**Background**
Makers of automated guided vehicles need a compact DC servo motor, fed from the vehicle's low-voltage bus, to turn a wheel gearbox. It runs 6,000 hours a year in halls and loading bays. A separate drive supplies it. Holding the vehicle is left to the vehicle.

**Goals**
- 200 W: 0.64 N m at 3000 r/min from 36 V and 7.1 A; peak 1.9 N m for 2 s at 21 A.
- An encoder of 2500 lines with index and commutation signals, on the drive's 5 V port.
- Shaft load 245 N across at the middle of the key, with 70 N of thrust towards the motor.
- Bearing life (L10) of 18,000 h at those loads and full speed.
- A workshop can change bearings and encoder without disturbing the winding.

**Constraints**
- Mounting: 60 mm square flange, pilot 50 h7 x 3, four 5.5 mm holes on a 70 mm circle. The vehicle's M5 screws go in from the motor's side.
- Shaft: ends 30 mm in front of the mounting face, 14 h6 over the outer 25 mm, 5 mm key 20 mm long, M5 thread in the end.
- At most 85 mm behind the mounting face, without cables. Both cables leave on one side, where the motor, without its loose cables, stays within 50 mm of the axis. The other sides stay within 33 mm of it.
- Only pilot and shaft may stand forward of the mounting face, cables included.
- At most 0.9 kg without cables.
- IP65, -25 to +55 °C, bolted to a metal plate of 1 K/W or better.
- 20,000 a year, at a works cost of €60 or less.
- We are a mid-sized motor maker with machining, grinding, press work, winding and assembly. Suppliers offer extrusions, forgings, castings in sand and metal dies, sheet work, moulding, sintering, circuit boards, coatings and catalogue parts.

The designer's answer:

The output is plain: 0.64 N m at 314 rad/s is 200 W. The shaft load decides more of the layout. The load acts 20 mm in front of the mounting face, so the front bearing always carries more than the 245 N, and the closer the bearings sit, the worse that gets.

**A front bearing that passes through the stator**

I put the bearing centres 9.5 and 51.5 mm behind the face. The front one then carries 245 x 71.5 / 42 = 417 N and the rear one 172 N. A 6002 in front, with about 5.85 kN of rating, lasts (5850/417)³ million turns, or 15,300 h at 3000 r/min. That misses 18,000 h. A 6202 with 7.65 kN gives 34,000 h, but it is 35 mm across.

If that bearing goes into the housing first, the rotor has to be threaded blind into it against the pull of the magnets, and changing it means working past the winding. So I open the stator bore to 35.6 mm. The bearing is pressed on the shaft and travels in and out with the rotor. The tightest place is between the winding formers, 35.5 mm across, which leaves 0.25 mm a side.

A wide bore also keeps the motor short. Torque goes roughly with bore squared times length. A slim rotor in a 28 mm bore would need 20 x (35.6/28)² = 32 mm of iron in place of 20, and the motor would come out 88 mm long. With the wide bore, the front bearing even reaches partly inside the end turns.

A bearing that arrives with the rotor can't be clamped from behind the flange, so it floats on a 60 N wave washer. The rear 6001 is the fixed one. A steel clamp holds its outer ring in the shield, and its inner ring lies between a shoulder and a circlip. The encoder sits next to it, so its disc hardly moves along the shaft. Thrust and preload add to 130 N there, which with the 172 N makes about 322 N equivalent: (5100/322)³ million turns, or 22,000 h.

The shaft is C45, ground on all seats. At the front bearing it bends with 245 x 29.5 = 7,200 N mm, or 22 MPa on 15 mm; tripled for notches that is 66 MPa, against about 250 MPa of fatigue strength. The seal's track is ground to 14.96 mm, so the bearing slides over it untouched; its hardening isn't in the model yet and must be specified.

**Twelve coils for a 36 V bus**

A 36 V bus gives about 36/√2 = 25 V between lines. I choose twelve teeth with one coil each and ten poles. Coils that span several teeth would cross at the ends and cost length. Separate wound teeth would take more copper, but then the bore's roundness depends on twelve joints, and my running gap is only 0.4 mm. A closed ring stamped in one stroke keeps its bore true, and a 1.6 mm needle can wind it through 2.4 mm slot mouths.

Each coil has 17 turns of 0.8 mm wire, four coils in series to a phase. I estimate 5.9 V between lines per 1000 r/min, so 17.7 V at full speed. The torque is √3 x 17.7 x 7.1 / 314 = 0.69 N m, less about 0.04 for iron and seal. A phase is 68 turns of about 60 mm, 0.14 ohm cold and 0.185 at 100 °C, so the copper loses 3 x 7.1² x 0.185 = 28 W. At 21 A it takes 245 W. Two seconds of that warm 55 g of copper by about 23 K.

The rotor carries two rows of ten magnets. Cogging repeats every 360/60 = 6 degrees, so I offset the rows by 3 degrees to set them against each other. The same rotor sheet serves both rows: its key lies 1.5 degrees off a pole, and the rear half of the core is turned over. At 3000 r/min a magnet pulls outward with only about 3 N. Adhesive holds it, and 0.1 mm glass tape backs that up.

All 24 coil ends go through a ring-shaped board that makes the star connection. It replaces loose jumpers between the coils and carries the phase socket.

**One casting around it**

Milled from solid, the housing would start as 60 x 60 x 53 mm of aluminium, about 0.5 kg, and end near 0.15 kg. At 20,000 a year and €60 that waste and machine time are out. An extruded body would need a separate flange, with another joint to seal and align. I die-cast housing and shield. Zinc would cast well, but at 2.5 times the density the housing alone adds 0.2 kg and breaks the 0.9 kg limit. So it is A380, with 0.5 degrees of draft on the housing's outside and about 0.5 mm of stock on turned faces.

Stator bore, front bearing seat and shield register have to agree, so they are cut in one chucking; pilot and seal bore are turned off them. Corner reliefs start 20 mm from the middle, which leaves about 0.5 mm beside an 8.5 mm M5 screw head.

The stator is 55.08 mm in a 55 mm bore. With the punched rim at +0.02/-0.06 and the bore at H7, the fit runs from 0.10 mm tight to 0.01 mm loose, and a hot housing gives away about 0.04 mm more. Shrinkage alone is not enough, so the rim also gets retaining compound. The peak torque asks only 69 N of that joint, and a pin clocks the stack.

**Two cables on one side**

A gland pointing straight out of a lead box would reach 30 + 12.9 + 8.4 = 51.3 mm from the axis, over the limit. I turn the power gland forward. Its cable can bend at three diameters from the lip of its seal and still stay 0.5 mm behind the mounting face. The encoder's gland can point sideways from the cap and ends at 37.8 mm. Box and cap are moulded in PA6-GF30, because they carry little and come out of the mould needing only a tapped hole.

A lip seal closes the shaft, O-rings close shield and cap, and a gasket squeezed from 1 to 0.75 mm lies under the box. The phase plug passes a window behind the stack, and two ribs in the box keep it in. The encoder's loose cores lie in a loop on its lid, so the cap lifts 40 mm before anything pulls. The earth core ends on a tag screwed to the housing.

**Putting it together and taking it apart**

The stator is wound, soldered, varnished and lowered into the warmed housing. Shield, bearings and rotor form a second unit, which goes in from behind onto the wave washer. Then come seal, encoder, cap, phase plug and box. The encoder's hub clamps on a round tail at any angle while direct current holds the rotor, and slots allow 4 degrees of trim each way. For service, the key, cap and encoder come off, four screws free the shield, and both bearings come out with the rotor.

**Against the brief**

- Rated 0.64 N m at 36 V and 7.1 A: to be tested; the estimate just reaches it, and warm magnets lose about 0.1% per kelvin, so a shortfall would need a longer stack. Peak 1.9 N m: to be tested. I expect it only up to about 2800 r/min, where the bus voltage runs out; the buyer must say whether that is enough.
- Encoder: met, 2500 lines with index and commutation tracks at 5 V.
- Shaft loads and life: met by calculation, 34,000 h in front and 22,000 h behind against 18,000 h.
- Service: met, though a changed encoder must be aligned again.
- Mounting and shaft sizes: met, with a 60 mm flange, pilot 50 h7 x 3, 5.5 mm holes on 70 mm, and 14 h6 over 25 of the shaft's 30 mm, key 5 x 20 and M5.
- Length: met, 76 of 85 mm. Cable side: met, 43.3 of 50 mm at the power gland's nut. Other sides: met, 30.1 of 33 mm at the nameplate's front edge.
- Nothing forward of the face: not secured. The power cable clears it by 0.5 mm at its tightest bend, but nothing holds that bend yet; the lead box needs a clip for it.
- Mass: about 0.8 kg estimated, to be weighed.
- IP65: to be tested.
- Temperature: to be tested. On a 1 K/W plate I expect about 100 °C in the winding in air of 40 °C, so about 115 °C at 55 °C and 140 °C after a peak, within class F (155 °C). About 40 W of losses then put the housing near 95 °C; encoder and lip seal have to be checked against that with their makers. On a light bracket of 2 K/W it would overheat at 55 °C. There is no sensor in the winding; the drive's overload trip has to guard it.
- Cost: not costed, which has to be done against the €60 before release. Die castings, mouldings, one rotor sheet for both rows and winding in place serve it.

The lead box is the piece I trust least: its M10 thread has under 1 mm of plastic towards the gasket. That stays open: the gland must sit higher, and the cable side has 6.7 mm left for it. The bearing clamp is located only by its screws, but they let it shift only 0.2 mm, and its bore stands 3.4 mm clear of the turning ring.

design.py (build123d, millimetres) builds the pieces and their assembly, and ends with product, the parts list, where each made piece names the folder of its shop programs. Its other words: bodies: what moves as one, the first standing still; joins: how the copies of a body hold; joints: a tree, each at 0 in the pose drawn; flexible: thin and springy; cables: drawn only; order: each copy with the way it comes from, and how far; show: about six seconds of the product at work; stands: false if it is held, hung or bolted down; mounted: what a wall, door or bench holds; set: formed after fitting; in_place: wound, tied or threaded where it sits; yearly: how many are made in a year; spec: the ratings, loads, sizes and flows of such a product; drives: what moves each axis; tools: tool points with their payload; tolerances: datums, sizes and fits that matter, by piece. Part 1 of 2:

FILE: design.py
"""Brushless servo motor, 60 mm frame: 200 W, 36 V, 7.1 A, 0.64 N m at 3000 r/min, 1.9 N m peak, IP65, with a 2500-line encoder.

Motor coordinates: z runs back along the shaft from the flange face, +x is the cable side, +y the nameplate side.
"""
import math
from functools import cache

from build123d import *


UP = (Align.CENTER, Align.CENTER, Align.MIN)

# Mounting face of the 60 mm servo frame: pilot 50 h7, 4 x 5.5 on PCD 70, shaft 14 h6 x 30
FRAME = 60
FLANGE_T, FLANGE_R, FLANGE_EDGE_R = 6, 4, 0.6
BOLT_CIRCLE, BOLT_HOLE, BOLT_SINK = 70, 5.5, 6.7
PILOT_D, PILOT_H = 49.99, 3
PILOT_BAND = [-0.015, 0.01]  # 50 h7
RIM_ID, PILOT_FACE = 44, -2.6
POCKET_ID, POCKET_FLOOR, POCKET_RIB = 38, 0.5, 7

# Housing
HOUSING_L = 50
DRAFT = 0.5  # of the outside along the shaft, to leave the die
RELIEF, RELIEF_R, EDGE_R = 20, 4.5, 1.5  # corner reliefs: wall from the middle, root radius, edge radius
STUB_L, STUB_R = 7.5, 0.4  # the reliefs' edges stay square next to the flange
STOCK = 0.5  # on cast faces that are machined
CORE_DRAFT, ROOT_R = 1.5, 0.5  # of cores, and in their corners
LEAD_IN = 0.4
FRONT_WALL, BOSS_D, BOSS_END = 4, 40, 12.5  # inner face of the flange, bearing boss
RIB_T, RIB_END = 2.2, 10
STATOR_STOP_D = 53.4
LOBE_SCREW = (16.6, 26.4)  # in the lobes beside the reliefs
SEAT_X, SEAT_Z = FRAME / 2, 38.8  # the lead box's seat
WINDOW_W, WINDOW_L = 12.4, 5  # for the phase plug, wholly behind the stack
EARTH_Y, EARTH_Z, EARTH_BOSS_D, EARTH_BOSS_H = 7.2, 37.4, 6, 2

# Pins that clock the stator and the shield in the housing
PIN_D, PIN_CLEAR = 2, 2.5
STATOR_PIN_Z, STATOR_PIN_L, STATOR_PIN_BOSS_D, STATOR_PIN_BOSS_H = 34.6, 4, 4.4, 0.9  # ISO 8746 2 x 4
SHIELD_PIN_AT, SHIELD_PIN_L, SHIELD_PIN_DEEP = (-12.9, 27.3), 8, 4.5  # ISO 8752 2 x 8

# Tapped holes: thread, tap drill, depth of thread, depth of hole
SHIELD_TAP = (3, 2.5, 7.5, 9)
BOX_TAP = (2, 1.6, 3.5, 4.2)
ENCODER_TAP = (2.5, 2.05, 4.8, 5.6)
SHAFT_TAP = (5, 4.2, 12, 15)
M3, M3_DRILL, M3_CLEAR = 3, 2.5, 3.4
DRILL_POINT = 140

# Seal and bearings: bore, outside, width
SEAL = (15, 28, 4)
SEAL_STOP_D, SEAL_GRIP = 23, 0.2  # the rubber case is oversize as sold
# The front bearing passes the stator's bore, so it goes in cold with the rotor and comes out with it; it floats on the wave washer.
# The rear bearing is clamped beside the encoder and takes the thrust. Both are sealed (2RS).
# At 3000 r/min, 245 N across the key and 70 N along the shaft, L10 is 34,000 h in front and 22,000 h behind.
WAVE_OD, WAVE_ID, WAVE_T, WAVE_H, WAVE_Z = 34.6, 29, 0.4, 1.6, 2.4  # 3.8 high when free
FRONT_BEARING, FRONT_RING_D, FRONT_BEARING_Z = (15, 35, 11), 21.4, WAVE_Z + WAVE_H  # 6202
REAR_BEARING, REAR_RING_D, REAR_BEARING_Z = (12, 28, 8), 17.1, 47.5  # 6001
FRONT_SEAT_D = FRONT_BEARING[1] + 0.01  # H6: the outer ring slides
FRONT_BEARING_END = FRONT_BEARING_Z + FRONT_BEARING[2]
REAR_BEARING_END = REAR_BEARING_Z + REAR_BEARING[2]
SHAFT_CLIP_T, SHAFT_GROOVE_D, SHAFT_GROOVE_W = 1, 11.5, 1.1  # DIN 471 12
CLAMP_D, CLAMP_BORE, CLAMP_T, CLAMP_CIRCLE, CLAMP_EAR, CLAMP_HOLE = 33, 24, 1.5, 40, 7.5, 2.9
CLAMP_GAP = 0.15  # the outer ring stands so far proud of its hub, and the screws spring the clamp down on it

# Stator: a closed ring of 12 teeth, wound in place by a needle 1.6 wide
# 5.9 V between lines at 1000 r/min; 0.64 N m at 7.1 A and 1.9 N m at 21 A; 0.18 ohm a phase and 28 W of copper loss at 100 C
TEETH = 12
HALF_PITCH = 180 / TEETH
STATOR_TURN = 3  # sets the phase socket's pins midway between two coil ends
STATOR_D, STATOR_BORE, STATOR_SHRINK = 55, 35.6, 0.08
STATOR_BAND = [-0.06, 0.02]  # of the punched rim, in a bore of H7
SHEET, SHEETS = 0.5, 40
STACK = SHEET * SHEETS
STACK_Z = 16.5
STACK_END = STACK_Z + STACK
LINER_T, LINER_CUFF = 0.15, 0.3
WIRE_D, WIRE_PITCH, WIRE_BEND = 0.8, 0.86, 1.2  # IEC 60317 grade 1: 0.855 over the enamel at most
COIL_ROWS, COIL_TOP_ROWS = 7, 5  # 17 turns in three layers; the needle's lane is 1.9 or more, and finished coils stay 1.2 apart
TOOTH_W, TIP_BACK, YOKE_FLAT, SLOT_MOUTH, SLOT_R = 4.5, 18.6, 4.6, 2.4, 0.3  # tip's back along the tooth, the yoke's flat across it
YOKE = TIP_BACK + 2 * LINER_T + COIL_ROWS * WIRE_PITCH
CLOCK_NOTCH_W, CLOCK_NOTCH_DEEP = 2.1, 0.7
STACKING_HOLE, STACKING_HOLE_AT, HOLE_TEETH = 1.3, 25.6, (2, 10)
FORMER_WALL, FORMER_LIP, FORMER_H, FORMER_R, FORMER_CROWN, FORMER_CROWN_R = 0.85, 2.8, 3.6, 26.3, 0.9, 0.6
FORMER_SLIT, FORMER_PIN_D, FORMER_PIN_L = (-3.3, 1.9), 1, 2
PEG_AT, PEG_D, PEG_BOSS_D, PEG_HEAD_D, PEG_HEAD_H = (25.9, 3.2), 1.2, 1.7, 2.2, 0.5
PEG_TEETH = (1, 3, 5, 8, 10)  # uneven, so that the board goes on one way only
# First wire: along the tooth, beside it, over its end
COIL_FOOT, COIL_SIDE, COIL_CROWN = TIP_BACK + LINER_T + WIRE_PITCH / 2, TOOTH_W / 2 + LINER_T + WIRE_PITCH / 2, FORMER_CROWN + WIRE_PITCH / 2
COIL_START, COIL_TIP = (COIL_FOOT + COIL_ROWS * WIRE_PITCH, 1.2), 0.3
COIL_FINISH = (COIL_FOOT + (COIL_ROWS - COIL_TOP_ROWS) * WIRE_PITCH, COIL_SIDE + 2 * WIRE_PITCH)
FILM_T, FILM_R, FILM_TO, FILM_L = 0.125, 0.25, 24.6, 25
BOARD_T, BOARD_OD, BOARD_ID = 1.2, 53.5, 36
BOARD_Z = STACK_END + FORMER_H
PEG_NOTCH, COIL_HOLE, LEAD_HOLE = 1.4, 1, 1.4

# Phase socket on the board and its plug
PHASE_PITCH, PHASE_PIN_D, PHASE_PIN_X, PHASE_WAY = 3.5, 1.2, 19.7, 2.8
PHASE_SOCKET_W, PHASE_SOCKET_H, PHASE_SOCKET_L, PHASE_SOCKET_DEEP, PHASE_SOCKET_FEET, PHASE_SOCKET_X = 11.6, 4.2, 5.5, 4.5, 0.5, 26.5
PHASE_PLUG_W, PHASE_PLUG_H, PHASE_PLUG_L = 11, 3.6, 7
PHASE_Z = BOARD_Z + BOARD_T + PHASE_SOCKET_FEET + PHASE_SOCKET_H / 2

# Rotor: 10 poles in two rows
POLES, SKEW = 10, 3
CORE_D, CORE_BORE = 28.6, 19
CORE_RIB_W, CORE_RIB_H, CORE_KEY_W, CORE_KEY_H = 0.75, 0.45, 2.5, 0.8
MAGNET_H, MAGNET_EDGE, MAGNET_GAP, MAGNET_GLUE = 3, 2, 0.85, 0.03
TAPE_T = 0.1
RING_D, RING_T, RING_HOLE, RING_CIRCLE = 29, 1, 2, 24

# Shaft
SHAFT_D, SHAFT_OUT, SHAFT_STEP = 13.995, 30, -5
SHAFT_BAND = [-0.006, 0.005]  # 14 h6
BEARING_FIT, CORE_PLAY = 0.006, 0.03  # interference of the bearings, bond line of the core
TRACK_D, TRACK_END = 14.96, 2.8  # the front bearing passes the seal's track without touching it
COLLAR_D, COLLAR_L, NECK_D = 21, 2.5, 14
CORE_KEYWAY_W, CORE_KEYWAY_FLOOR = CORE_KEY_W + 0.08, 8.6
TAIL_D, TAIL_END = 7.99, 64.4
KEY_W, KEY_L, KEYWAY_FLOOR = 5, 20, 4  # DIN 6885 A 5 x 5 x 20
KEYWAY_W = KEY_W - 0.03  # P9: the key is tight
SHAFT_SINK, TAIL_CENTRE = 5.6, 2.5
UNDERCUT_W, COLLAR_UNDERCUT_W, UNDERCUT_DEEP = 1, 0.5, 0.2  # run-outs for the grinding wheel

# Rear shield, from its joint face
SHIELD_T, SHIELD_DRAFT = 4, 1.5
NOTCH_FLOOR, NOTCH_R = 1.9, 3.1
SPIGOT_D, SPIGOT_ID, SPIGOT_L = STATOR_D - 0.02, 52, 5  # it bears over 2.7 beyond the O-ring
SPIGOT_GAP_W, SPIGOT_GAP_Z = 13, -3.4
SHIELD_WEB = 1.5  # inner face
HUB_D, HUB_REAR_D, HUB_END, HUB_BORE = 33, 33.5, 8, 24
REAR_SEAT_D = REAR_BEARING[1] + 0.005  # H6
LIP_D, LIP_ID, LIP_END = 51.8, 46.2, HUB_END  # carries the cap
BODY_RING, BODY_GROOVE_D, BODY_GROOVE_W = (55, 1), 56.5, 1.4  # O-ring
CAP_RING, CAP_GROOVE_D, CAP_GROOVE_Z, CAP_GROOVE_W = (49, 1.5), 49.6, 5, 2  # O-ring
ENCODER_CIRCLE, ENCODER_BOSS_D = 40, 6.5

# Encoder cap, from its rim
CAP_Z = HOUSING_L + SHIELD_T
CAP_BASE, CAP_D, CAP_L, CAP_R, CAP_EDGE_R, CAP_DRAFT = 6.5, 56, 22, 1.5, 0.5, 1
CAP_BORE, CAP_WALL = 52, 2
CAP_BORE_BAND = [-0.12, 0.12]  # the O-ring seals in it; gauged on the conditioned moulding
CAP_CORES = ((3.4, LOBE_SCREW), (2.2, (11.7, 26.7)), (2.2, (-11.7, 26.7)))  # diameter and place
CAP_GLAND_X, CAP_GLAND_Z, CAP_PAD_W = 29.4, 13, 14

# Lead box, from the middle of its seat
BOX_W, BOX_L, BOX_H, BOX_R, BOX_CORNER_R, BOX_DRAFT = 25, 18, 12.9, 0.9, 1.2, 1
BOX_WALL, BOX_ROOF = 1.5, 1.2
BOX_FLANGE_W, BOX_FLANGE_L, BOX_FLANGE_R, BOX_FLANGE_TOP = 30, 21.2, 3, 2.2
BOX_SCREWS, BOX_HOLE = (24, 16.4), 2.4
BOX_NOTCH, BOX_NOTCH_R = 4.1, 2.8
BOX_GLAND_H, BOX_COLLAR_D = 6.7, 13
BOX_RIB_T, BOX_RIB_L, BOX_RIBS_APART, BOX_RIB_PLAY = 0.9, 2.5, PHASE_PITCH, 0.3  # two ribs between the leads keep the phase plug in
GASKET_T, GASKET_GAP, FOOT = 1, 0.75, 5.1  # the box's feet limit the squeeze

# Glands and cables
GLAND_THREAD, GLAND_PITCH, GLAND_DRILL, GLAND_STUB, GLAND_TAP_DEPTH = 10, 1, 9, 5, 6.5  # M10 x 1
GLAND_COLLAR, GLAND_SPIGOT, GLAND_SPIGOT_L, GLAND_BORE = 0.7, 11, 3, 7.4
NUT_D, NUT_L, NUT_RIBBED, NUT_AF, NUT_MOUTH = 13.2, 7.7, 5, 12, 8.8
NUT_RIBS, NUT_RIB_PITCH = 14, 8  # in each of two fields
NUT_CONE = (3.6, 4.9)
GLAND_SEAL_L = 2.3
POWER_D, SIGNAL_D = 6.2, 6
CORE_WIRE_D, LOOM_D, JACKET_IN = 1.5, 3.5, 2  # each jacket ends this far behind its seal
BEND = 3  # least radius of a cable, in diameters

# Encoder
ENCODER_D, ENCODER_H, ENCODER_LID, ENCODER_EAR_T, ENCODER_HUB_D, ENCODER_TRIM = 35, 8, 0.8, 2, 14, 4
ENCODER_Z = HOUSING_L + HUB_END
SET_SCREW_Z, SET_SCREW_ANGLE = 62, 90
SOCKET_W, SOCKET_H, SOCKET_DEEP, SOCKET_R, SOCKET_ANGLE = 16, 3, 4, 7.5, -45

# Nameplate
LABEL_W, LABEL_L, LABEL_T, LABEL_R, LABEL_Z = 25, 40.5, 0.1, 2, 24.7


def slope(length, angle):
    return length * math.tan(math.radians(angle))


def polar(radius, angle):
    return radius * math.cos(math.radians(angle)), radius * math.sin(math.radians(angle))


def pinwheel(x, y):
    return [(x, y), (-y, x), (-x, -y), (y, -x)]


SHIELD_SCREWS = pinwheel(*LOBE_SCREW)
CAP_SCREWS = pinwheel(*reversed(LOBE_SCREW))
BOLTS = pinwheel(*polar(BOLT_CIRCLE / 2, 45))
BOX_HOLES = [(i * BOX_SCREWS[0] / 2, j * BOX_SCREWS[1] / 2) for i, j in ((1, 1), (-1, 1), (-1, -1), (1, -1))]
ENCODER_SCREWS = [(0, ENCODER_CIRCLE / 2), (0, -ENCODER_CIRCLE / 2)]
CLAMP_ANGLES = (60, 180, 300)
CLAMP_SCREWS = [polar(CLAMP_CIRCLE / 2, a) for a in CLAMP_ANGLES]
TOOTH_ANGLES = [i * 2 * HALF_PITCH for i in range(TEETH)]
PEG_ANGLES = [TOOTH_ANGLES[i] for i in PEG_TEETH]
STACKING_HOLES = [polar(STACKING_HOLE_AT, TOOTH_ANGLES[i]) for i in HOLE_TEETH]
STATOR_PIN_Y = polar((STATOR_D - CLOCK_NOTCH_DEEP) / 2, STATOR_TURN)[1]
PHASE_WAYS = (PHASE_PITCH, 0, -PHASE_PITCH)  # U, W, V
FIRST_POLE = 90 - SKEW / 2  # the core's key lies at 90
SEAT = Plane((SEAT_X, 0, SEAT_Z), x_dir=(0, 1, 0), z_dir=(1, 0, 0))
EARTH = Plane((SEAT_X + EARTH_BOSS_H, EARTH_Y, EARTH_Z), x_dir=(0, 0, 1), z_dir=(1, 0, 0))
STATOR_PIN = Plane((SEAT_X + STATOR_PIN_BOSS_H, STATOR_PIN_Y, STATOR_PIN_Z), x_dir=(0, 1, 0), z_dir=(1, 0, 0))
PHASE = Plane((PHASE_SOCKET_X, 0, PHASE_Z), x_dir=(0, 1, 0), z_dir=(1, 0, 0))
CAP_GLAND = Plane((CAP_GLAND_X, 0, CAP_GLAND_Z), x_dir=(0, 1, 0), z_dir=(1, 0, 0))
BOX_GLAND = Plane((0, -BOX_FLANGE_L / 2, BOX_GLAND_H), x_dir=(1, 0, 0), z_dir=(0, -1, 0))


def turned(*points):
    """The solid of revolution about z of an outline of (diameter, z) points."""
    with BuildPart() as solid:
        with BuildSketch(Plane.XZ):
            with BuildLine():
                Polyline(*[(d / 2, z) for d, z in points], close=True)
            make_face()
        revolve(axis=Axis.Z)
    return solid.part


def drafted(sketch, height, angle):
    """A sketch extruded with draft: it narrows by that angle as it leaves its plane."""
    face = sketch.faces()[0]
    pull = face.normal_at() * math.copysign(1, height)
    prisms = [Solid.extrude(f, pull * abs(height)) for f in sketch.faces()]
    return Part([p.draft(p.faces().filter_by(lambda f: abs(f.normal_at().dot(pull)) < 0.01), Plane(face.center(), z_dir=pull), angle) for p in prisms])


def circles(shape, *places):
    """The full circular edges at these (diameter, z)."""
    rounds = [e for e in shape.edges().filter_by(GeomType.CIRCLE) if e.is_closed]
    return [min(rounds, key=lambda e: abs(2 * e.radius - d) + 10 * abs(e.arc_center.Z - z)) for d, z in places]


def tapped_hole(thread, drill, thread_depth, depth):
    """A blind tapped hole that goes down from z = 0."""
    return turned((0, 0), (thread, 0), (thread, -thread_depth), (drill, -thread_depth), (drill, -depth), (0, -depth - slope(drill / 2, 90 - DRILL_POINT / 2)))


def drilled_hole(drill, depth):
    """A blind hole that goes down from z = 0."""
    return turned((0, 0), (drill, 0), (drill, -depth), (0, -depth - slope(drill / 2, 90 - DRILL_POINT / 2)))


def frame_section(z=0, edge=EDGE_R):
    """The square with four corner reliefs that housing, shield and cap share, as large as it is at z."""
    inset = slope(z, DRAFT)
    half, wall = FRAME / 2 - inset, RELIEF - inset
    with BuildSketch() as section:
        Rectangle(2 * half, 2 * half)
        with Locations(*pinwheel(wall + half / 2, wall + half / 2)):
            RectangleRounded(half, half, RELIEF_R + inset, mode=Mode.SUBTRACT)
        fillet([v for v in section.vertices() if max(abs(v.X), abs(v.Y)) > half - 0.01], edge - inset)
    return section.sketch


def seat_outline():
    with BuildSketch() as outline:
        RectangleRounded(BOX_FLANGE_W, BOX_FLANGE_L, BOX_FLANGE_R)
    return outline.sketch


def housing_room():
    """What the die's main core leaves hollow: stator bore, end-winding room round the bearing boss and its ribs, bearing bore."""
    back = HOUSING_L + STOCK
    mouth, seat = STATOR_D - STOCK, FRONT_BEARING[1] - 1.2 * STOCK
    floor = mouth - (mouth - STATOR_STOP_D) * (back - FRONT_WALL) / (back - STACK_Z)
    boss_root = BOSS_D + 2 * slope(BOSS_END - FRONT_WALL, 2 * CORE_DRAFT)
    with BuildPart() as room:
        add(turned((0, back), (mouth, back), (floor, FRONT_WALL), (boss_root, FRONT_WALL), (BOSS_D, BOSS_END), (seat, BOSS_END),
                   (seat - 2 * slope(BOSS_END - WAVE_Z, CORE_DRAFT), WAVE_Z + STOCK), (0, WAVE_Z + STOCK)))
        fillet(room.edges().filter_by_position(Axis.Z, FRONT_WALL - 0.01, FRONT_WALL + 0.01), 1.2)
        fillet(circles(room, (seat, WAVE_Z + STOCK)), ROOT_R)
        with BuildSketch(Plane.XY.offset(FRONT_WALL - 1), mode=Mode.PRIVATE) as ribs:
            with PolarLocations((BOSS_D + STATOR_STOP_D) / 4, 4):
                Rectangle((STATOR_STOP_D - BOSS_D) / 2 + 3, RIB_T + 2 * slope(RIB_END - FRONT_WALL, 2))
        add(drafted(ribs.sketch, RIB_END - FRONT_WALL + 1, 2), mode=Mode.SUBTRACT)
        flanks = [f for f in room.faces().filter_by(GeomType.PLANE) if abs(f.normal_at().Z) < 0.1]
        fillet([e for f in flanks for e in f.edges() if e.center().Z < RIB_END - 0.01], ROOT_R)
    return room.part


@cache
def housing_casting():
    nose, pilot = -PILOT_H - STOCK, PILOT_D + 2 * STOCK
    with BuildPart() as casting:
        with BuildSketch(Plane.XY.offset(-STOCK), mode=Mode.PRIVATE) as flange:
            RectangleRounded(FRAME + 2 * slope(STOCK, DRAFT), FRAME + 2 * slope(STOCK, DRAFT), FLANGE_R)
        add(drafted(flange.sketch, FLANGE_T + STOCK, DRAFT))
        fillet(casting.edges().group_by(Axis.Z)[-1], FLANGE_EDGE_R)
        add(drafted(frame_section(edge=STUB_R), STUB_L, DRAFT))
        add(drafted(frame_section(), HOUSING_L + STOCK, DRAFT))
        add(turned((0, PILOT_FACE), (RIM_ID, PILOT_FACE), (RIM_ID + 0.1, nose), (pilot, nose), (pilot + 0.3, -STOCK), (0, -STOCK)))
        with BuildSketch(Plane.XY.offset(PILOT_FACE), mode=Mode.PRIVATE) as pockets:
            Circle(RIM_ID / 2 - 0.1)
            Circle(POCKET_ID / 2, mode=Mode.SUBTRACT)
            with PolarLocations(0, 2, 45, 180):
                Rectangle(FRAME, POCKET_RIB, mode=Mode.SUBTRACT)
            fillet(pockets.vertices(), 0.8)
        add(drafted(pockets.sketch, POCKET_FLOOR - PILOT_FACE, 6), mode=Mode.SUBTRACT)
        fillet(casting.edges().filter_by_position(Axis.Z, POCKET_FLOOR - 0.01, POCKET_FLOOR + 0.01), ROOT_R)
        seal_floor = PILOT_FACE + SEAL[2] - STOCK
        add(turned((0, PILOT_FACE), (SEAL[1] - 1.6 * STOCK, PILOT_FACE), (SEAL[1] - 2.4 * STOCK, seal_floor), (SEAL_STOP_D - 1.6 * STOCK, seal_floor),
                   (SEAL_STOP_D - 2.2 * STOCK, WAVE_Z + STOCK), (0, WAVE_Z + STOCK)), mode=Mode.SUBTRACT)
        add(housing_room(), mode=Mode.SUBTRACT)
        fillet(circles(casting, (pilot, -STOCK), (SEAL[1] - 2.4 * STOCK, seal_floor)), ROOT_R)
        # Level seat for the lead box, with the bosses for earth screw and stator pin, and the window
        extrude(SEAT * seat_outline(), amount=-1)
        with Locations(SEAT * Pos(EARTH_Y, EARTH_Z - SEAT_Z)):
            Cone(EARTH_BOSS_D / 2, EARTH_BOSS_D / 2 - 0.15, EARTH_BOSS_H, align=UP)
        with Locations(SEAT * Pos(STATOR_PIN_Y, STATOR_PIN_Z - SEAT_Z)):
            Cone(STATOR_PIN_BOSS_D / 2, STATOR_PIN_BOSS_D / 2 - 0.1, STATOR_PIN_BOSS_H, align=UP)
        with BuildSketch(SEAT, mode=Mode.PRIVATE) as window:
            with Locations((0, PHASE_Z - SEAT_Z)):
                RectangleRounded(WINDOW_W, WINDOW_L, 1)
        add(drafted(window.sketch, -4.5, 5), mode=Mode.SUBTRACT)
    return casting.part


# The housing's turned faces as (diameter, z): from the front, and from the back
PILOT_CUT = [(PILOT_D - 1.2, -PILOT_H), (PILOT_D, -PILOT_H + 0.6), (PILOT_D, 0)]
SEAL_CUT = [(SEAL[1] + 0.4, PILOT_FACE), (SEAL[1], PILOT_FACE + 0.55), (SEAL[1], PILOT_FACE + SEAL[2]), (SEAL_STOP_D, PILOT_FACE + SEAL[2])]
STATOR_CUT = [(BODY_GROOVE_D + 0.3, HOUSING_L), (BODY_GROOVE_D, HOUSING_L - 0.3), (BODY_GROOVE_D, HOUSING_L - BODY_GROOVE_W), (STATOR_D + 0.4, HOUSING_L - BODY_GROOVE_W),
              (STATOR_D, HOUSING_L - BODY_GROOVE_W - LEAD_IN), (STATOR_D, STACK_Z)]
BEARING_CUT = [(FRONT_SEAT_D + 2 * LEAD_IN, BOSS_END), (FRONT_SEAT_D, BOSS_END - LEAD_IN), (FRONT_SEAT_D, WAVE_Z), (SEAL_STOP_D, WAVE_Z)]


def make_housing():
    with BuildPart() as housing:
        add(housing_casting())
        add(turned((0, -5), (0, -PILOT_H), *PILOT_CUT, (2 * FRAME, 0), (2 * FRAME, -5)), mode=Mode.SUBTRACT)
        add(turned((0, PILOT_FACE), *SEAL_CUT, *reversed(BEARING_CUT), (0, BOSS_END)), mode=Mode.SUBTRACT)
        add(turned((0, HOUSING_L + 2), (2 * FRAME, HOUSING_L + 2), (2 * FRAME, HOUSING_L), *STATOR_CUT, (0, STACK_Z)), mode=Mode.SUBTRACT)
        with Locations(*[Location((x, y, 0), (180, 0, 0)) for x, y in BOLTS]):
            CounterSinkHole(BOLT_HOLE / 2, BOLT_SINK / 2, FLANGE_T + 1, 90)
        with Locations(*[(x, y, HOUSING_L) for x, y in SHIELD_SCREWS]):
            add(tapped_hole(*SHIELD_TAP), mode=Mode.SUBTRACT)
        with Locations(*[SEAT * Pos(x, y) for x, y in BOX_HOLES]):
            add(tapped_hole(*BOX_TAP), mode=Mode.SUBTRACT)
        with Locations(EARTH):
            Cylinder(M3 / 2, 14, mode=Mode.SUBTRACT)
        with Locations(STATOR_PIN):
            Cylinder(PIN_D / 2, 2 * STATOR_PIN_L, mode=Mode.SUBTRACT)
        with Locations((*SHIELD_PIN_AT, HOUSING_L)):
            add(drilled_hole(PIN_D, SHIELD_PIN_DEEP), mode=Mode.SUBTRACT)
    return housing.part


HUB_START, REAR_SEAT_FLOOR = REAR_BEARING_Z + CLAMP_GAP - HOUSING_L, REAR_BEARING_END - HOUSING_L
HUB_FACE_D = CLAMP_CIRCLE + CLAMP_EAR + 1


def shield_notches():
    """Open seats for the heads of the shield's screws."""
    with BuildSketch() as notches:
        with PolarLocations(0, 4):
            with Locations((LOBE_SCREW[0] - NOTCH_R + 6, LOBE_SCREW[1] - NOTCH_R + 6)):
                RectangleRounded(12, 12, NOTCH_R)
    return notches.sketch


@cache
def shield_casting():
    nose, back, top = HUB_START - STOCK, SHIELD_T + STOCK, HUB_END + STOCK
    with BuildPart() as casting:
        add(drafted(Pos(0, 0, -STOCK) * frame_section(HOUSING_L - STOCK), back + STOCK, SHIELD_DRAFT))
        extrude(Pos(0, 0, NOTCH_FLOOR) * shield_notches(), amount=SHIELD_T, mode=Mode.SUBTRACT)
        add(turned((0, -STOCK), (SPIGOT_D + 2 * STOCK, -STOCK), (SPIGOT_D + 1.5 * STOCK, -SPIGOT_L), (0, -SPIGOT_L)))
        add(turned((0, back), (LIP_D + 2 * STOCK, back), (LIP_D + 1.5 * STOCK, top), (0, top)))
        add(turned((SPIGOT_ID + 0.3, -SPIGOT_L), (SPIGOT_ID - 0.5, SHIELD_WEB), (HUB_D + 0.6, SHIELD_WEB), (HUB_D, nose), (0, nose), (0, -SPIGOT_L)), mode=Mode.SUBTRACT)
        add(turned((0, top), (LIP_ID + 0.7, top), (LIP_ID, SHIELD_T), (0, SHIELD_T)), mode=Mode.SUBTRACT)
        add(turned((0, SHIELD_T), (HUB_REAR_D + 0.8, SHIELD_T), (HUB_REAR_D, top), (0, top)))
        # Pads for the clamp's screws
        with BuildSketch(Plane.XY.offset(SHIELD_WEB), mode=Mode.PRIVATE) as pads:
            with PolarLocations(CLAMP_CIRCLE / 2 - 1.5, len(CLAMP_ANGLES), CLAMP_ANGLES[0]):
                SlotCenterToCenter(3, ENCODER_BOSS_D)
        add(drafted(pads.sketch, nose - SHIELD_WEB, 3))
        fillet(casting.edges().filter_by_position(Axis.Z, SHIELD_WEB - 0.01, SHIELD_WEB + 0.01), ROOT_R)
        fillet(circles(casting, (LIP_ID, SHIELD_T), (HUB_REAR_D, SHIELD_T)), 0.8)
        with BuildSketch(Plane.XY.offset(SHIELD_T), mode=Mode.PRIVATE) as bosses:
            with PolarLocations(ENCODER_CIRCLE / 2 - 2, 2, 90):
                SlotCenterToCenter(5, ENCODER_BOSS_D)
        add(drafted(bosses.sketch, top - SHIELD_T, 3))
        with BuildSketch(Plane.XY.offset(SHIELD_T), mode=Mode.PRIVATE) as ribs:
            with PolarLocations((HUB_REAR_D + LIP_ID) / 4, 4, 45):
                Rectangle((LIP_ID - HUB_REAR_D) / 2 + 2, RIB_T)
        add(drafted(ribs.sketch, 2.5, 5))
        # Gap in the spigot for the phase socket
        with BuildSketch(Plane.XY.offset(SPIGOT_GAP_Z)):
            with Locations((SPIGOT_D / 2, 0)):
                Rectangle(8, SPIGOT_GAP_W)
        extrude(amount=-SPIGOT_L, mode=Mode.SUBTRACT)
        add(turned((0, nose), (REAR_SEAT_D - 1.2 * STOCK, nose), (REAR_SEAT_D - 3.2 * STOCK, REAR_SEAT_FLOOR - STOCK), (HUB_BORE - 1.6 * STOCK, REAR_SEAT_FLOOR - STOCK),
                   (HUB_BORE - 2.8 * STOCK, top), (0, top)), mode=Mode.SUBTRACT)
        fillet(circles(casting, (SPIGOT_D + 2 * STOCK, -STOCK), (LIP_D + 2 * STOCK, back), (REAR_SEAT_D, REAR_SEAT_FLOOR - STOCK)), ROOT_R)
    return casting.part


# The shield's turned faces as (diameter, z)
SPIGOT_CUT = [(SPIGOT_D - 0.5, -SPIGOT_L), (SPIGOT_D, -SPIGOT_L + 0.5), (SPIGOT_D, 0)]
REAR_SEAT_CUT = [(REAR_SEAT_D + 2 * LEAD_IN, HUB_START), (REAR_SEAT_D, HUB_START + LEAD_IN), (REAR_SEAT_D, REAR_SEAT_FLOOR), (HUB_BORE, REAR_SEAT_FLOOR)]
LIP_CUT = [(LIP_D - 0.6, LIP_END), (LIP_D, LIP_END - 0.5), (LIP_D, SHIELD_T)]


def make_rear_shield():
    with BuildPart() as shield:
        add(shield_casting())
        add(turned(*SPIGOT_CUT, (2 * FRAME, 0), (2 * FRAME, -SPIGOT_L)), mode=Mode.SUBTRACT)
        add(turned(*LIP_CUT, (2 * FRAME, SHIELD_T), (2 * FRAME, LIP_END)), mode=Mode.SUBTRACT)
        add(turned((0, -SPIGOT_L), (HUB_FACE_D, -SPIGOT_L), (HUB_FACE_D, HUB_START), *REAR_SEAT_CUT, (HUB_BORE, HUB_END - 0.3), (HUB_BORE + 0.6, HUB_END), (FRAME, HUB_END), (FRAME, HUB_END + 2), (0, HUB_END + 2)), mode=Mode.SUBTRACT)
        add(turned((CAP_GROOVE_D, CAP_GROOVE_Z), (FRAME, CAP_GROOVE_Z), (FRAME, CAP_GROOVE_Z + CAP_GROOVE_W), (CAP_GROOVE_D, CAP_GROOVE_Z + CAP_GROOVE_W)), mode=Mode.SUBTRACT)
        with Locations(*SHIELD_SCREWS):
            Cylinder(M3_CLEAR / 2, SHIELD_T, align=UP, mode=Mode.SUBTRACT)
        with Locations(*CAP_SCREWS):
            Cylinder(M3 / 2, SHIELD_T, align=UP, mode=Mode.SUBTRACT)
        with Locations(*[(x, y, HUB_END) for x, y in ENCODER_SCREWS]):
            add(tapped_hole(*ENCODER_TAP), mode=Mode.SUBTRACT)
        with Locations(*CLAMP_SCREWS):
            Cylinder(ENCODER_TAP[0] / 2, 2 * SHIELD_T, mode=Mode.SUBTRACT)
        with Locations(SHIELD_PIN_AT):
            Cylinder(PIN_CLEAR / 2, SHIELD_T, align=UP, mode=Mode.SUBTRACT)
    return shield.part


def make_bearing_clamp():
    with BuildPart() as clamp:
        with BuildSketch() as flat:
            Circle(CLAMP_D / 2)
            with PolarLocations(CLAMP_CIRCLE / 4, len(CLAMP_ANGLES), CLAMP_ANGLES[0]):
                SlotCenterToCenter(CLAMP_CIRCLE / 2, CLAMP_EAR)
            fillet([v for v in flat.vertices() if abs(math.hypot(v.X, v.Y) - CLAMP_D / 2) < 0.01 and abs(v.Y) > 0.01], 2)
            Circle(CLAMP_BORE / 2, mode=Mode.SUBTRACT)
            with Locations(*CLAMP_SCREWS):
                Circle(CLAMP_HOLE / 2, mode=Mode.SUBTRACT)
        extrude(amount=CLAMP_T)
    return clamp.part


def gland_core(wall):
    """The cored hole that is drilled and tapped for a gland."""
    return turned((0, 0), (GLAND_DRILL - 0.3, 0), (GLAND_DRILL - 0.6, -wall), (0, -wall))


def cap_room():
    with BuildPart() as room:
        add(turned((0, 0), (CAP_BORE + 0.6, 0), (CAP_BORE, 0.6), (CAP_BORE - 2 * slope(CAP_L - CAP_WALL, 0.6), CAP_L - CAP_WALL), (0, CAP_L - CAP_WALL)))
        fillet(room.edges().group_by(Axis.Z)[-1], 1)
    return room.part


def cap_pad():
    """The flat under the encoder cable's gland."""
    with BuildPart() as pad:
        with BuildSketch(CAP_GLAND):
            Circle(CAP_PAD_W / 2)
            Rectangle(CAP_PAD_W, CAP_GLAND_Z - CAP_BASE + 3 * CAP_EDGE_R, align=(Align.CENTER, Align.MAX))
        extrude(amount=-4)
        fillet(pad.edges().group_by(Axis.X)[-1], CAP_EDGE_R)
    return pad.part


def cap_moulding():
    with BuildPart() as cap:
        add(drafted(frame_section(CAP_Z), CAP_BASE, CAP_DRAFT))
        fillet(cap.edges().group_by(Axis.Z)[-1], CAP_EDGE_R)
        Cone(CAP_D / 2, CAP_D / 2 - slope(CAP_L, CAP_DRAFT), CAP_L, align=UP)
        fillet(cap.edges().group_by(Axis.Z)[-1], CAP_R)
        add(cap_pad())
        with Locations(CAP_GLAND):
            add(gland_core(5), mode=Mode.SUBTRACT)
        add(cap_room(), mode=Mode.SUBTRACT)
        with Locations(*CAP_SCREWS):
            Cone(M3_CLEAR / 2 + 0.07, M3_CLEAR / 2, CAP_BASE, align=UP, mode=Mode.SUBTRACT)
        # The lobes are cored out
        for size, place in CAP_CORES:
            with Locations(*pinwheel(*place)):
                Cone(size / 2, size / 2 - 0.1, CAP_BASE - CAP_WALL, align=UP, mode=Mode.SUBTRACT)
    return cap.part


def tapped_for_gland(moulding, face):
    with BuildPart() as piece:
        add(moulding)
        with Locations(face):
            Cylinder(GLAND_THREAD / 2, GLAND_TAP_DEPTH, align=(Align.CENTER, Align.CENTER, Align.MAX), mode=Mode.SUBTRACT)
    return piece.part


def make_encoder_cap():
    return tapped_for_gland(cap_moulding(), CAP_GLAND)


def box_section(inset=0):
    """The lead box's walls, notched at the corners for the screws."""
    with BuildSketch() as section:
        Rectangle(BOX_W - 2 * inset, BOX_L - 2 * inset)
        with GridLocations(BOX_W + 2 * BOX_NOTCH, BOX_L + 2 * BOX_NOTCH, 2, 2):
            RectangleRounded(4 * BOX_NOTCH + 2 * inset, 4 * BOX_NOTCH + 2 * inset, BOX_NOTCH_R + inset, mode=Mode.SUBTRACT)
        fillet([v for v in section.vertices() if abs(v.X) > BOX_W / 2 - inset - 0.01 or abs(v.Y) > BOX_L / 2 - inset - 0.01], 0.6 if inset else BOX_CORNER_R)
    return section.sketch


def box_feet(room=0):
    with BuildSketch() as feet:
        with GridLocations(BOX_FLANGE_W, BOX_FLANGE_L, 2, 2):
            RectangleRounded(2 * (FOOT + room), 2 * (FOOT + room), 2.2 + room)
    return feet.sketch


def box_room():
    with BuildPart() as room:
        add(drafted(box_section(BOX_WALL), BOX_H - BOX_ROOF, BOX_DRAFT))
        fillet(room.edges().group_by(Axis.Z)[-1], 0.35)
    return room.part


def box_moulding():
    with BuildPart() as box:
        add(drafted(Pos(0, 0, GASKET_GAP) * box_section(), BOX_H - GASKET_GAP, BOX_DRAFT))
        fillet(box.edges().group_by(Axis.Z)[-1], BOX_R)
        extrude(Pos(0, 0, GASKET_GAP) * seat_outline(), amount=BOX_FLANGE_TOP - GASKET_GAP)
        with BuildSketch():
            add(seat_outline())
            add(box_feet(), mode=Mode.INTERSECT)
        extrude(amount=GASKET_GAP)
        with BuildSketch(BOX_GLAND):
            Circle(BOX_COLLAR_D / 2)
            with Locations((0, GASKET_GAP - BOX_GLAND_H)):
                Rectangle(BOX_W, BOX_H, align=(Align.CENTER, Align.MAX), mode=Mode.SUBTRACT)
        extrude(amount=-(BOX_FLANGE_L - BOX_L) / 2 - 1)
        with Locations(BOX_GLAND):
            add(gland_core(4), mode=Mode.SUBTRACT)
        add(box_room(), mode=Mode.SUBTRACT)
        root, tip = BOX_H - BOX_ROOF + 0.1, PHASE_SOCKET_X + PHASE_PLUG_L + BOX_RIB_PLAY - SEAT_X
        with BuildSketch(Plane.XY.offset(root), mode=Mode.PRIVATE) as ribs:
            with Locations((0, BOX_L / 2 - BOX_WALL)):
                with GridLocations(BOX_RIBS_APART, 0, 2, 1):
                    Rectangle(BOX_RIB_T, BOX_RIB_L, align=(Align.CENTER, Align.MAX))
        add(drafted(ribs.sketch, tip - root, DRAFT))
        with Locations(*BOX_HOLES):
            Cylinder(BOX_HOLE / 2, BOX_FLANGE_TOP, align=UP, mode=Mode.SUBTRACT)
    return box.part


def make_lead_box():
    return tapped_for_gland(box_moulding(), BOX_GLAND)


def make_box_gasket():
    with BuildPart() as gasket:
        with BuildSketch():
            add(seat_outline())
            add(box_feet(0.1), mode=Mode.SUBTRACT)
            add(box_section(BOX_WALL), mode=Mode.SUBTRACT)
        extrude(amount=GASKET_T)
    return gasket.part


def make_nameplate():
    with BuildPart() as plate:
        with BuildSketch():
            RectangleRounded(LABEL_W, LABEL_L, LABEL_R)
        extrude(amount=LABEL_T)
    return plate.part


# The shaft's outline from the drive end, as (diameter, z)
JOURNAL_D, CORE_SEAT_D, REAR_JOURNAL_D = FRONT_BEARING[0] + BEARING_FIT, CORE_BORE - CORE_PLAY, REAR_BEARING[0] + BEARING_FIT
COLLAR_Z, TAIL_START = STACK_END + RING_T, REAR_BEARING_END + SHAFT_GROOVE_W + 1.2
COLLAR_END = COLLAR_Z + COLLAR_L
SHAFT_FRONT = [(SHAFT_D - 1.2, -SHAFT_OUT), (SHAFT_D, -SHAFT_OUT + 0.6), (SHAFT_D, SHAFT_STEP), (TRACK_D, SHAFT_STEP + 1.2), (TRACK_D, TRACK_END), (JOURNAL_D, TRACK_END + LEAD_IN),
               (JOURNAL_D, FRONT_BEARING_END), (CORE_SEAT_D - 0.6, FRONT_BEARING_END), (CORE_SEAT_D, FRONT_BEARING_END + LEAD_IN), (CORE_SEAT_D, COLLAR_Z), (COLLAR_D, COLLAR_Z)]
SHAFT_REAR = [(COLLAR_D, COLLAR_END), (NECK_D, COLLAR_END + 2), (NECK_D, REAR_BEARING_Z),
              (REAR_JOURNAL_D, REAR_BEARING_Z), (REAR_JOURNAL_D, TAIL_START - LEAD_IN), (REAR_JOURNAL_D - 0.6, TAIL_START), (TAIL_D, TAIL_START), (TAIL_D, TAIL_END - LEAD_IN),
              (TAIL_D - 2 * LEAD_IN, TAIL_END)]
# Grooves as (floor's diameter, from, to); the collar's relief is narrower than the balance ring that lies over it
FRONT_GROOVES = [(JOURNAL_D - 2 * UNDERCUT_DEEP, FRONT_BEARING_END - UNDERCUT_W, FRONT_BEARING_END), (CORE_SEAT_D - 2 * UNDERCUT_DEEP, COLLAR_Z - COLLAR_UNDERCUT_W, COLLAR_Z)]
REAR_GROOVES = [(TAIL_D - 2 * UNDERCUT_DEEP, TAIL_START, TAIL_START + UNDERCUT_W), (SHAFT_GROOVE_D, REAR_BEARING_END, REAR_BEARING_END + SHAFT_GROOVE_W),
                (REAR_JOURNAL_D - 2 * UNDERCUT_DEEP, REAR_BEARING_Z, REAR_BEARING_Z + UNDERCUT_W)]


def make_shaft():
    with BuildPart() as shaft:
        add(turned((0, -SHAFT_OUT), *SHAFT_FRONT, *SHAFT_REAR, (0, TAIL_END)))
        for floor, start, end in (*FRONT_GROOVES, *REAR_GROOVES):
            add(turned((floor, start), (FRAME, start), (FRAME, end), (floor, end)), mode=Mode.SUBTRACT)
        add(turned((0, TAIL_END), (TAIL_CENTRE, TAIL_END), (0, TAIL_END - slope(TAIL_CENTRE / 2, 60))), mode=Mode.SUBTRACT)
        with Locations(Location((0, 0, -SHAFT_OUT), (180, 0, 0))):
            add(tapped_hole(*SHAFT_TAP), mode=Mode.SUBTRACT)
            CounterSinkHole(SHAFT_TAP[0] / 2, SHAFT_SINK / 2, 1, 60)
        with BuildSketch(Plane((0, KEYWAY_FLOOR, -SHAFT_OUT), x_dir=(0, 0, 1), z_dir=(0, 1, 0))):
            SlotOverall(2 * KEY_L, KEYWAY_W)
        extrude(amount=KEY_W, mode=Mode.SUBTRACT)
        with BuildSketch(Plane((0, CORE_KEYWAY_FLOOR, STACK_END), x_dir=(0, 0, 1), z_dir=(0, 1, 0))):
            SlotCenterPoint((-STACK, 0), (0, 0), CORE_KEYWAY_W)
        extrude(amount=COLLAR_D / 2, mode=Mode.SUBTRACT)
    return shaft.part


def slot_side(along, clear=0):
    """How far the middle of the slot lies from a tooth's centre line, less a clearance square to it."""
    return slope(along, HALF_PITCH) - clear / math.cos(math.radians(HALF_PITCH))


def on_tooth(point, angle):
    turned_point = Vector(*point).rotate(Axis.Z, angle)
    return turned_point.X, turned_point.Y


# One wall of a slot, along and across its tooth: the mouth, the tip's back, the flank and the yoke's flat
SLOT_WALL = [(TIP_BACK, slot_side(TIP_BACK, SLOT_MOUTH / 2)), (TIP_BACK, TOOTH_W / 2), (YOKE, TOOTH_W / 2), (YOKE, YOKE_FLAT)]
SLOT_FLOOR = on_tooth(SLOT_WALL[-1], -HALF_PITCH)[0]


def both_walls(wall):
    """One wall's points and their mirror image, round a slot whose middle lies along x."""
    half = [on_tooth(p, -HALF_PITCH) for p in wall]
    return [*half, *[(x, -y) for x, y in reversed(half)]]


def make_stator_lamination():
    """A closed ring, with its first tooth along x."""
    with BuildSketch() as slot:
        Polygon((STATOR_BORE / 2 - 1, -SLOT_MOUTH / 2), *both_walls(SLOT_WALL), (STATOR_BORE / 2 - 1, SLOT_MOUTH / 2), align=None)
        fillet([v for v in slot.vertices() if abs(v.Y) > SLOT_MOUTH / 2 + SLOT_R], SLOT_R)
    with BuildPart() as lamination:
        with BuildSketch():
            Circle((STATOR_D + STATOR_SHRINK) / 2)
            Circle(STATOR_BORE / 2, mode=Mode.SUBTRACT)
            with PolarLocations(0, TEETH, HALF_PITCH):
                add(slot.sketch, mode=Mode.SUBTRACT)
            # This notch runs on the housing's pin
            with Locations((STATOR_D / 2, 0)):
                RectangleRounded(2 * CLOCK_NOTCH_DEEP, CLOCK_NOTCH_W, SLOT_R, mode=Mode.SUBTRACT)
            with Locations(*STACKING_HOLES):
                Circle(STACKING_HOLE / 2, mode=Mode.SUBTRACT)
        extrude(amount=SHEET)
    return lamination.part


@cache
def make_coil_former():
    """The ring that caps one end of the stack: an outer wall, and on each tooth a saddle and a lip. Two pins in the stacking holes let it go on one way only."""
    face = TIP_BACK - FORMER_WALL
    with BuildPart() as former:
        with BuildSketch() as ring:
            Circle(FORMER_R)
            Polygon(*[on_tooth((YOKE, s * YOKE_FLAT), a) for a in TOOTH_ANGLES for s in (-1, 1)], align=None, mode=Mode.SUBTRACT)
        extrude(amount=FORMER_CROWN)
        # Each coil's start leaves through a slit in the wall
        with BuildSketch(Plane.XY.offset(FORMER_CROWN), mode=Mode.PRIVATE) as wall:
            add(ring.sketch)
            with Locations(*[Rot(0, 0, a) * Pos(YOKE, sum(FORMER_SLIT) / 2) for a in TOOTH_ANGLES]):
                Rectangle(4 * FORMER_WALL, FORMER_SLIT[1] - FORMER_SLIT[0], mode=Mode.SUBTRACT)
        add(drafted(wall.sketch, FORMER_H - FORMER_CROWN, DRAFT))
        with BuildSketch():
            with PolarLocations(0, TEETH):
                Polygon(*[(u, s * slot_side(u, SLOT_MOUTH / 2)) for u, s in ((face, -1), (TIP_BACK, -1), (TIP_BACK, 1), (face, 1))], align=None)
        extrude(amount=FORMER_LIP)
        with BuildSketch(*[Plane.YZ.rotated((0, 0, a)).offset(TIP_BACK - 0.3) for a in TOOTH_ANGLES]) as saddle:
            Rectangle(TOOTH_W, FORMER_CROWN, align=(Align.CENTER, Align.MIN))
            fillet(saddle.vertices().group_by(Axis.Y)[-1], FORMER_CROWN_R)
        extrude(amount=YOKE - TIP_BACK + 0.6)
        with Locations(*STACKING_HOLES):
            Cylinder(FORMER_PIN_D / 2, FORMER_PIN_L, align=(Align.CENTER, Align.CENTER, Align.MAX))
        chamfer(former.edges().group_by(Axis.Z)[0], 0.2)
    return former.part


LINER_L = STACK + 2 * LINER_CUFF


def make_slot_liner():
    """Film creased to the slot's outline. It runs along x, and the slot's floor is z = 0."""
    (_, lip), (_, flank), *_ = SLOT_WALL
    inside = [(TIP_BACK + LINER_T, lip), (TIP_BACK + LINER_T, flank + LINER_T), (YOKE - LINER_T, flank + LINER_T), (YOKE - LINER_T, YOKE_FLAT - slope(LINER_T, HALF_PITCH / 2))]
    back, face = [[(y, SLOT_FLOOR - x) for x, y in both_walls(wall)] for wall in (SLOT_WALL, inside)]
    with BuildPart() as liner:
        with BuildSketch(Plane.YZ):
            with BuildLine():
                FilletPolyline(*back, radius=SLOT_R)
                FilletPolyline(*face, radius=SLOT_R - LINER_T)
                Line(back[0], face[0])
                Line(back[-1], face[-1])
            make_face()
        extrude(amount=LINER_L / 2, both=True)
    return liner.part


def pegged_former(staked):
    """The rear former, with pegs for the board: with their heads, or as moulded, the head's plastic still in each peg's length."""
    pegs = [on_tooth(PEG_AT, a) for a in PEG_ANGLES]
    with BuildPart() as former:
        add(make_coil_former())
        with Locations(*pegs):
            Cone(PEG_BOSS_D / 2, PEG_BOSS_D / 2 - 0.04, FORMER_H, align=UP)
        with Locations(*[(x, y, FORMER_H) for x, y in pegs]):
            Cylinder(PEG_D / 2, BOARD_T + (0 if staked else PEG_HEAD_H * (PEG_HEAD_D / PEG_D) ** 2), align=UP)
        if staked:
            with Locations(*[(x, y, FORMER_H + BOARD_T) for x, y in pegs]):
                Cylinder(PEG_HEAD_D / 2, PEG_HEAD_H, align=UP)
    return former.part


def make_pegged_former():
    return pegged_former(staked=True)


def coil_corners():
    """The wire's way round a tooth as (y, z, bend radius, step along the tooth), z from the middle of the stack. It steps a row at the rear end and a layer at the front."""
    layers = [0] * COIL_ROWS + [1] * (COIL_ROWS - 1) + [2] * (COIL_TOP_ROWS - 1)
    tip, crown = STACK / 2 + FORMER_H + BOARD_T + COIL_TIP, STACK / 2 + COIL_CROWN
    step = (COIL_FOOT + (COIL_ROWS - 1) * WIRE_PITCH - COIL_START[0]) / 2
    way = [(COIL_START[1], tip, 0, 0), (COIL_START[1], crown, WIRE_BEND, step)]
    for layer, onward in zip(layers, [*layers[1:], layers[-1]]):
        down, up = layer * WIRE_PITCH, onward * WIRE_PITCH
        way += [(-COIL_SIDE - down, crown + down, WIRE_BEND + down, step), (-COIL_SIDE - down, -crown - up, WIRE_BEND + down, 0), (COIL_SIDE + up, -crown - up, WIRE_BEND + up, 0)]
        step = WIRE_PITCH / 2 * (1 if onward == 1 else -1)
        way.append((COIL_SIDE + up, crown + up, WIRE_BEND + up, step))
    return [*way[:-1], (COIL_FINISH[1], tip, 0, 0)]


def make_coil():
    way = coil_corners()
    start = at = Vector(COIL_START[0], *way[0][:2])
    with BuildPart() as coil:
        with BuildLine() as wire:
            for before, (y, z, radius, step), after in zip(way, way[1:], way[2:]):
                come, go = Vector(0, y - before[0], z - before[1]).normalized(), Vector(0, after[0] - y, after[1] - z).normalized()
                bend, end = Vector(at.X, y, z) - come * radius, Vector(at.X + step, y, z) + go * radius
                Line(at, bend)
                if step:
                    # The wire moves aside within the corner, as a quarter of a helix
                    helix = [(polar(radius, a), a / 90) for a in (0, 20, 45, 70, 90)]
                    Spline(*[bend + come * s + go * (radius - c) + Vector(step * part, 0, 0) for (c, s), part in helix], tangents=(come, go))
                else:
                    TangentArc(bend, end, tangent=come)
                at = end
            Line(at, (at.X, *way[-1][:2]))
        with BuildSketch(Plane(start)):
            Circle(WIRE_D / 2)
        sweep(path=wire.wire())
    return coil.part


# The separator's legs lie on the flanks of two coils, and begin where its fold ends
FILM_SIDE = COIL_FINISH[1] + WIRE_PITCH / 2
FILM_FROM = (FILM_SIDE + FILM_T + FILM_R) / slope(1, HALF_PITCH)
FILM_LEG = FILM_TO - FILM_FROM

def make_phase_separator():
    """Film folded to a V that springs against both coils of a slot. It runs along x; one leg lies on z = 0 and ends at y = 0."""
    outside = FILM_R + FILM_T
    with BuildPart() as film:
        with BuildSketch(Plane.YZ):
            with BuildLine():
                leg = Line((0, 0), (FILM_LEG, 0))
                fold = JernArc(leg @ 1, leg % 1, outside, 180 - 2 * HALF_PITCH)
                back = Line(fold @ 1, fold @ 1 + (fold % 1) * FILM_LEG)
                end = PolarLine(back @ 1, FILM_T, 270 - 2 * HALF_PITCH)
                inner_back = Line(end @ 1, end @ 1 - (fold % 1) * FILM_LEG)
                inner_fold = JernArc(inner_back @ 1, inner_back % 1, FILM_R, 2 * HALF_PITCH - 180)
                Polyline(inner_fold @ 1, (0, FILM_T), (0, 0))
            make_face()
        extrude(amount=FILM_L / 2, both=True)
    return film.part


PHASE_PINS = [on_tooth((PHASE_PIN_X, y), -STATOR_TURN) for y in PHASE_WAYS]


def board_outline():
    with BuildSketch() as outline:
        Circle(BOARD_OD / 2)
        Circle(BOARD_ID / 2, mode=Mode.SUBTRACT)
        with Locations(*[Location((*on_tooth(PEG_AT, a), 0), a) * Pos(1, 0) for a in PEG_ANGLES]):
            SlotCenterToCenter(2, PEG_NOTCH, mode=Mode.SUBTRACT)
    return outline.sketch


def make_connection_board():
    with BuildPart() as board:
        with BuildSketch():
            add(board_outline())
            with Locations(*[on_tooth(end, a) for a in TOOTH_ANGLES for end in (COIL_START, COIL_FINISH)]):
                Circle(COIL_HOLE / 2, mode=Mode.SUBTRACT)
            with Locations(*PHASE_PINS):
                Circle(LEAD_HOLE / 2, mode=Mode.SUBTRACT)
        extrude(amount=BOARD_T)
    return board.part


def make_rotor_lamination():
    """Ribs space the magnets. The key lies half the skew off a pole, so the rear half of the core, turned over, gives the skew."""
    with BuildPart() as lamination:
        with BuildSketch():
            Circle(CORE_D / 2)
            with PolarLocations(CORE_D / 2, POLES, FIRST_POLE + 180 / POLES):
                RectangleRounded(2 * CORE_RIB_H, CORE_RIB_W, SHEET / 2)
            Circle(CORE_BORE / 2, mode=Mode.SUBTRACT)
            with Locations((0, CORE_BORE / 2)):
                RectangleRounded(CORE_KEY_W, 2 * CORE_KEY_H, SHEET / 2)
        extrude(amount=SHEET)
    return lamination.part


def make_balance_ring():
    """Its holes take the balancing putty."""
    with BuildPart() as ring:
        with BuildSketch():
            Circle(RING_D / 2)
            Circle(CORE_BORE / 2, mode=Mode.SUBTRACT)
            with PolarLocations(RING_CIRCLE / 2, POLES):
                Circle(RING_HOLE / 2, mode=Mode.SUBTRACT)
        extrude(amount=RING_T)
    return ring.part


# Bought parts


def make_magnet():
    """Crowned against cogging. Its flanks lie parallel to the core's ribs."""
    seat = CORE_D / 2 + MAGNET_GLUE
    (x0, y0), (x1, y1) = [polar(r, 180 / POLES - math.degrees(math.asin(MAGNET_GAP / 2 / r))) for r in (seat, CORE_D / 2 + MAGNET_EDGE)]
    with BuildPart() as magnet:
        with BuildSketch():
            with BuildLine():
                ThreePointArc((x0, y0), (seat, 0), (x0, -y0))
                Line((x0, -y0), (x1, -y1))
                ThreePointArc((x1, -y1), (CORE_D / 2 + MAGNET_H, 0), (x1, y1))
                Line((x1, y1), (x0, y0))
            make_face()
        extrude(amount=STACK / 2)
    return magnet.part


def make_magnet_wrap():
    inside = CORE_D + 2 * MAGNET_H
    return turned((inside, 0), (inside + 2 * TAPE_T, 0), (inside + 2 * TAPE_T, STACK), (inside, STACK))


def ball_path(size, play=0):
    bore, outside, width = size
    with BuildPart() as path:
        with Locations((0, 0, width / 2)):
            Torus((bore + outside) / 4, 0.145 * (outside - bore) + play)
    return path.part


def inner_ring(size, ring):
    bore, _, width = size
    with BuildPart() as inner:
        add(turned((bore + 0.6, 0), (ring, 0), (ring, width), (bore + 0.6, width), (bore, width - 0.3), (bore, 0.3)))
        add(ball_path(size, 0.02), mode=Mode.SUBTRACT)
    return inner.part


def outer_ring(size, ring):
    """Its two seals lie 0.2 below its faces."""
    _, outside, width = size
    # Balls, cage and seals are one solid with this ring
    race, lip = outside - (ring - size[0]) + 1, ring + 0.5
    with BuildPart() as outer:
        add(turned((lip, 0.2), (race, 0.2), (race, 0), (outside - 0.6, 0), (outside, 0.3), (outside, width - 0.3), (outside - 0.6, width), (race, width), (race, width - 0.2), (lip, width - 0.2)))
        add(ball_path(size))
    return outer.part


def make_shaft_seal():
    """The spring side, at z = 0, faces the gearbox's oil."""
    bore, outside, width = TRACK_D, *SEAL[1:]
    with BuildPart() as seal:
        add(turned((outside - 0.5, 0), (outside + SEAL_GRIP, 0.3), (outside + SEAL_GRIP, width - 0.4), (outside - 0.2, width), (outside - 3, width), (outside - 3.5, width - 0.3), (bore, width - 0.3), (bore, width - 0.6), (bore + 1.2, width - 1.2),
                   (bore, 1), (bore + 1.4, 0.2), (bore + 3.2, 0.2), (bore + 3.2, 0.5), (bore + 2.6, 0.7), (bore + 2.6, 1.7), (bore + 3.6, width - 1.3), (outside - 2.8, width - 1.3), (outside - 2.4, 0)))
        with Locations((0, 0, 1.2)):
            Torus(bore / 2 + 1.75, 0.55)  # garter spring
    return seal.part


def make_stator_pin():
    """The ridges of its three grooves are squeezed into the hole's wall, so the shank is drawn plain."""
    with BuildPart() as pin:
        with BuildSketch(Plane.XZ):
            with BuildLine():
                TangentArc((0, 1.2), (1.75, 0), tangent=(1, 0))
                Polyline((1.75, 0), (PIN_D / 2, 0), (PIN_D / 2, 0.6 - STATOR_PIN_L), (0.38 * PIN_D, -STATOR_PIN_L), (0, -STATOR_PIN_L), (0, 1.2))
            make_face()
        revolve(axis=Axis.Z)
    return pin.part


def make_shield_pin():
    wall, slot = 0.4, 0.24
    with BuildPart() as pin:
        Cylinder(PIN_D / 2, SHIELD_PIN_L, align=UP)
        chamfer(pin.edges().filter_by(GeomType.CIRCLE), wall / 2)
        Cylinder(PIN_D / 2 - wall, SHIELD_PIN_L, align=UP, mode=Mode.SUBTRACT)
        Box(slot, PIN_D, SHIELD_PIN_L, align=(Align.CENTER, Align.MAX, Align.MIN), mode=Mode.SUBTRACT)
    return pin.part


def make_shaft_circlip():
    inner, lug, width, hole, lug_width, gap = SHAFT_GROOVE_D / 2, 3.3, 1.8, 1.7, 3.4, 3.3
    across = (gap + lug_width) / 2
    down = math.sqrt((inner + lug - hole) ** 2 - across**2)
    with BuildPart() as ring:
        with BuildSketch() as flat:
            with Locations((0, 0.2 * width)):
                Circle(inner + 0.8 * width)
            with Locations((-across, -0.6 * inner), (across, -0.6 * inner)):
                Rectangle(lug_width, inner + lug, align=(Align.CENTER, Align.MAX))
            Circle(inner + lug, mode=Mode.INTERSECT)
            Circle(inner, mode=Mode.SUBTRACT)
            Rectangle(gap, inner + 2 * lug, align=(Align.CENTER, Align.MAX), mode=Mode.SUBTRACT)
            fillet(flat.vertices(), 0.15 * width)
            with Locations((-across, -down), (across, -down)):
                Circle(hole / 2, mode=Mode.SUBTRACT)
        extrude(amount=SHAFT_CLIP_T)
    return ring.part


def make_wave_washer():
    wave = (WAVE_H - WAVE_T) / 2
    rims = [Edge.make_spline([(*polar(d / 2, a), wave + wave * math.cos(math.radians(3 * a))) for a in range(0, 360, 10)], periodic=True) for d in (WAVE_ID, WAVE_OD)]
    with BuildPart() as washer:
        extrude(Face.make_surface_from_curves(*rims), amount=WAVE_T, dir=(0, 0, 1))
    return washer.part


def o_ring(bore, cord):
    with BuildPart() as ring:
        Torus((bore + cord) / 2, cord / 2)
    return ring.part


def make_key():
    with BuildPart() as key:
        with BuildSketch():
            SlotOverall(KEY_L, KEY_W)
        extrude(amount=KEY_W)
        chamfer(key.edges().filter_by(Plane.XY), 0.3)
    return key.part


def shank(d, length):
    return turned((0, 0), (d, 0), (d, -length + 0.12 * d), (0.76 * d, -length), (0, -length))


def socket_screw(d, length, head, height, key):
    with BuildPart() as screw:
        Cylinder(head / 2, height, align=UP)
        chamfer(screw.edges().group_by(Axis.Z)[-1], 0.08 * d)
        add(shank(d, length))
        with BuildSketch(Plane.XY.offset(height)):
            RegularPolygon(key / 2, 6, major_radius=False)
        extrude(amount=-0.6 * height, mode=Mode.SUBTRACT)
    return screw.part
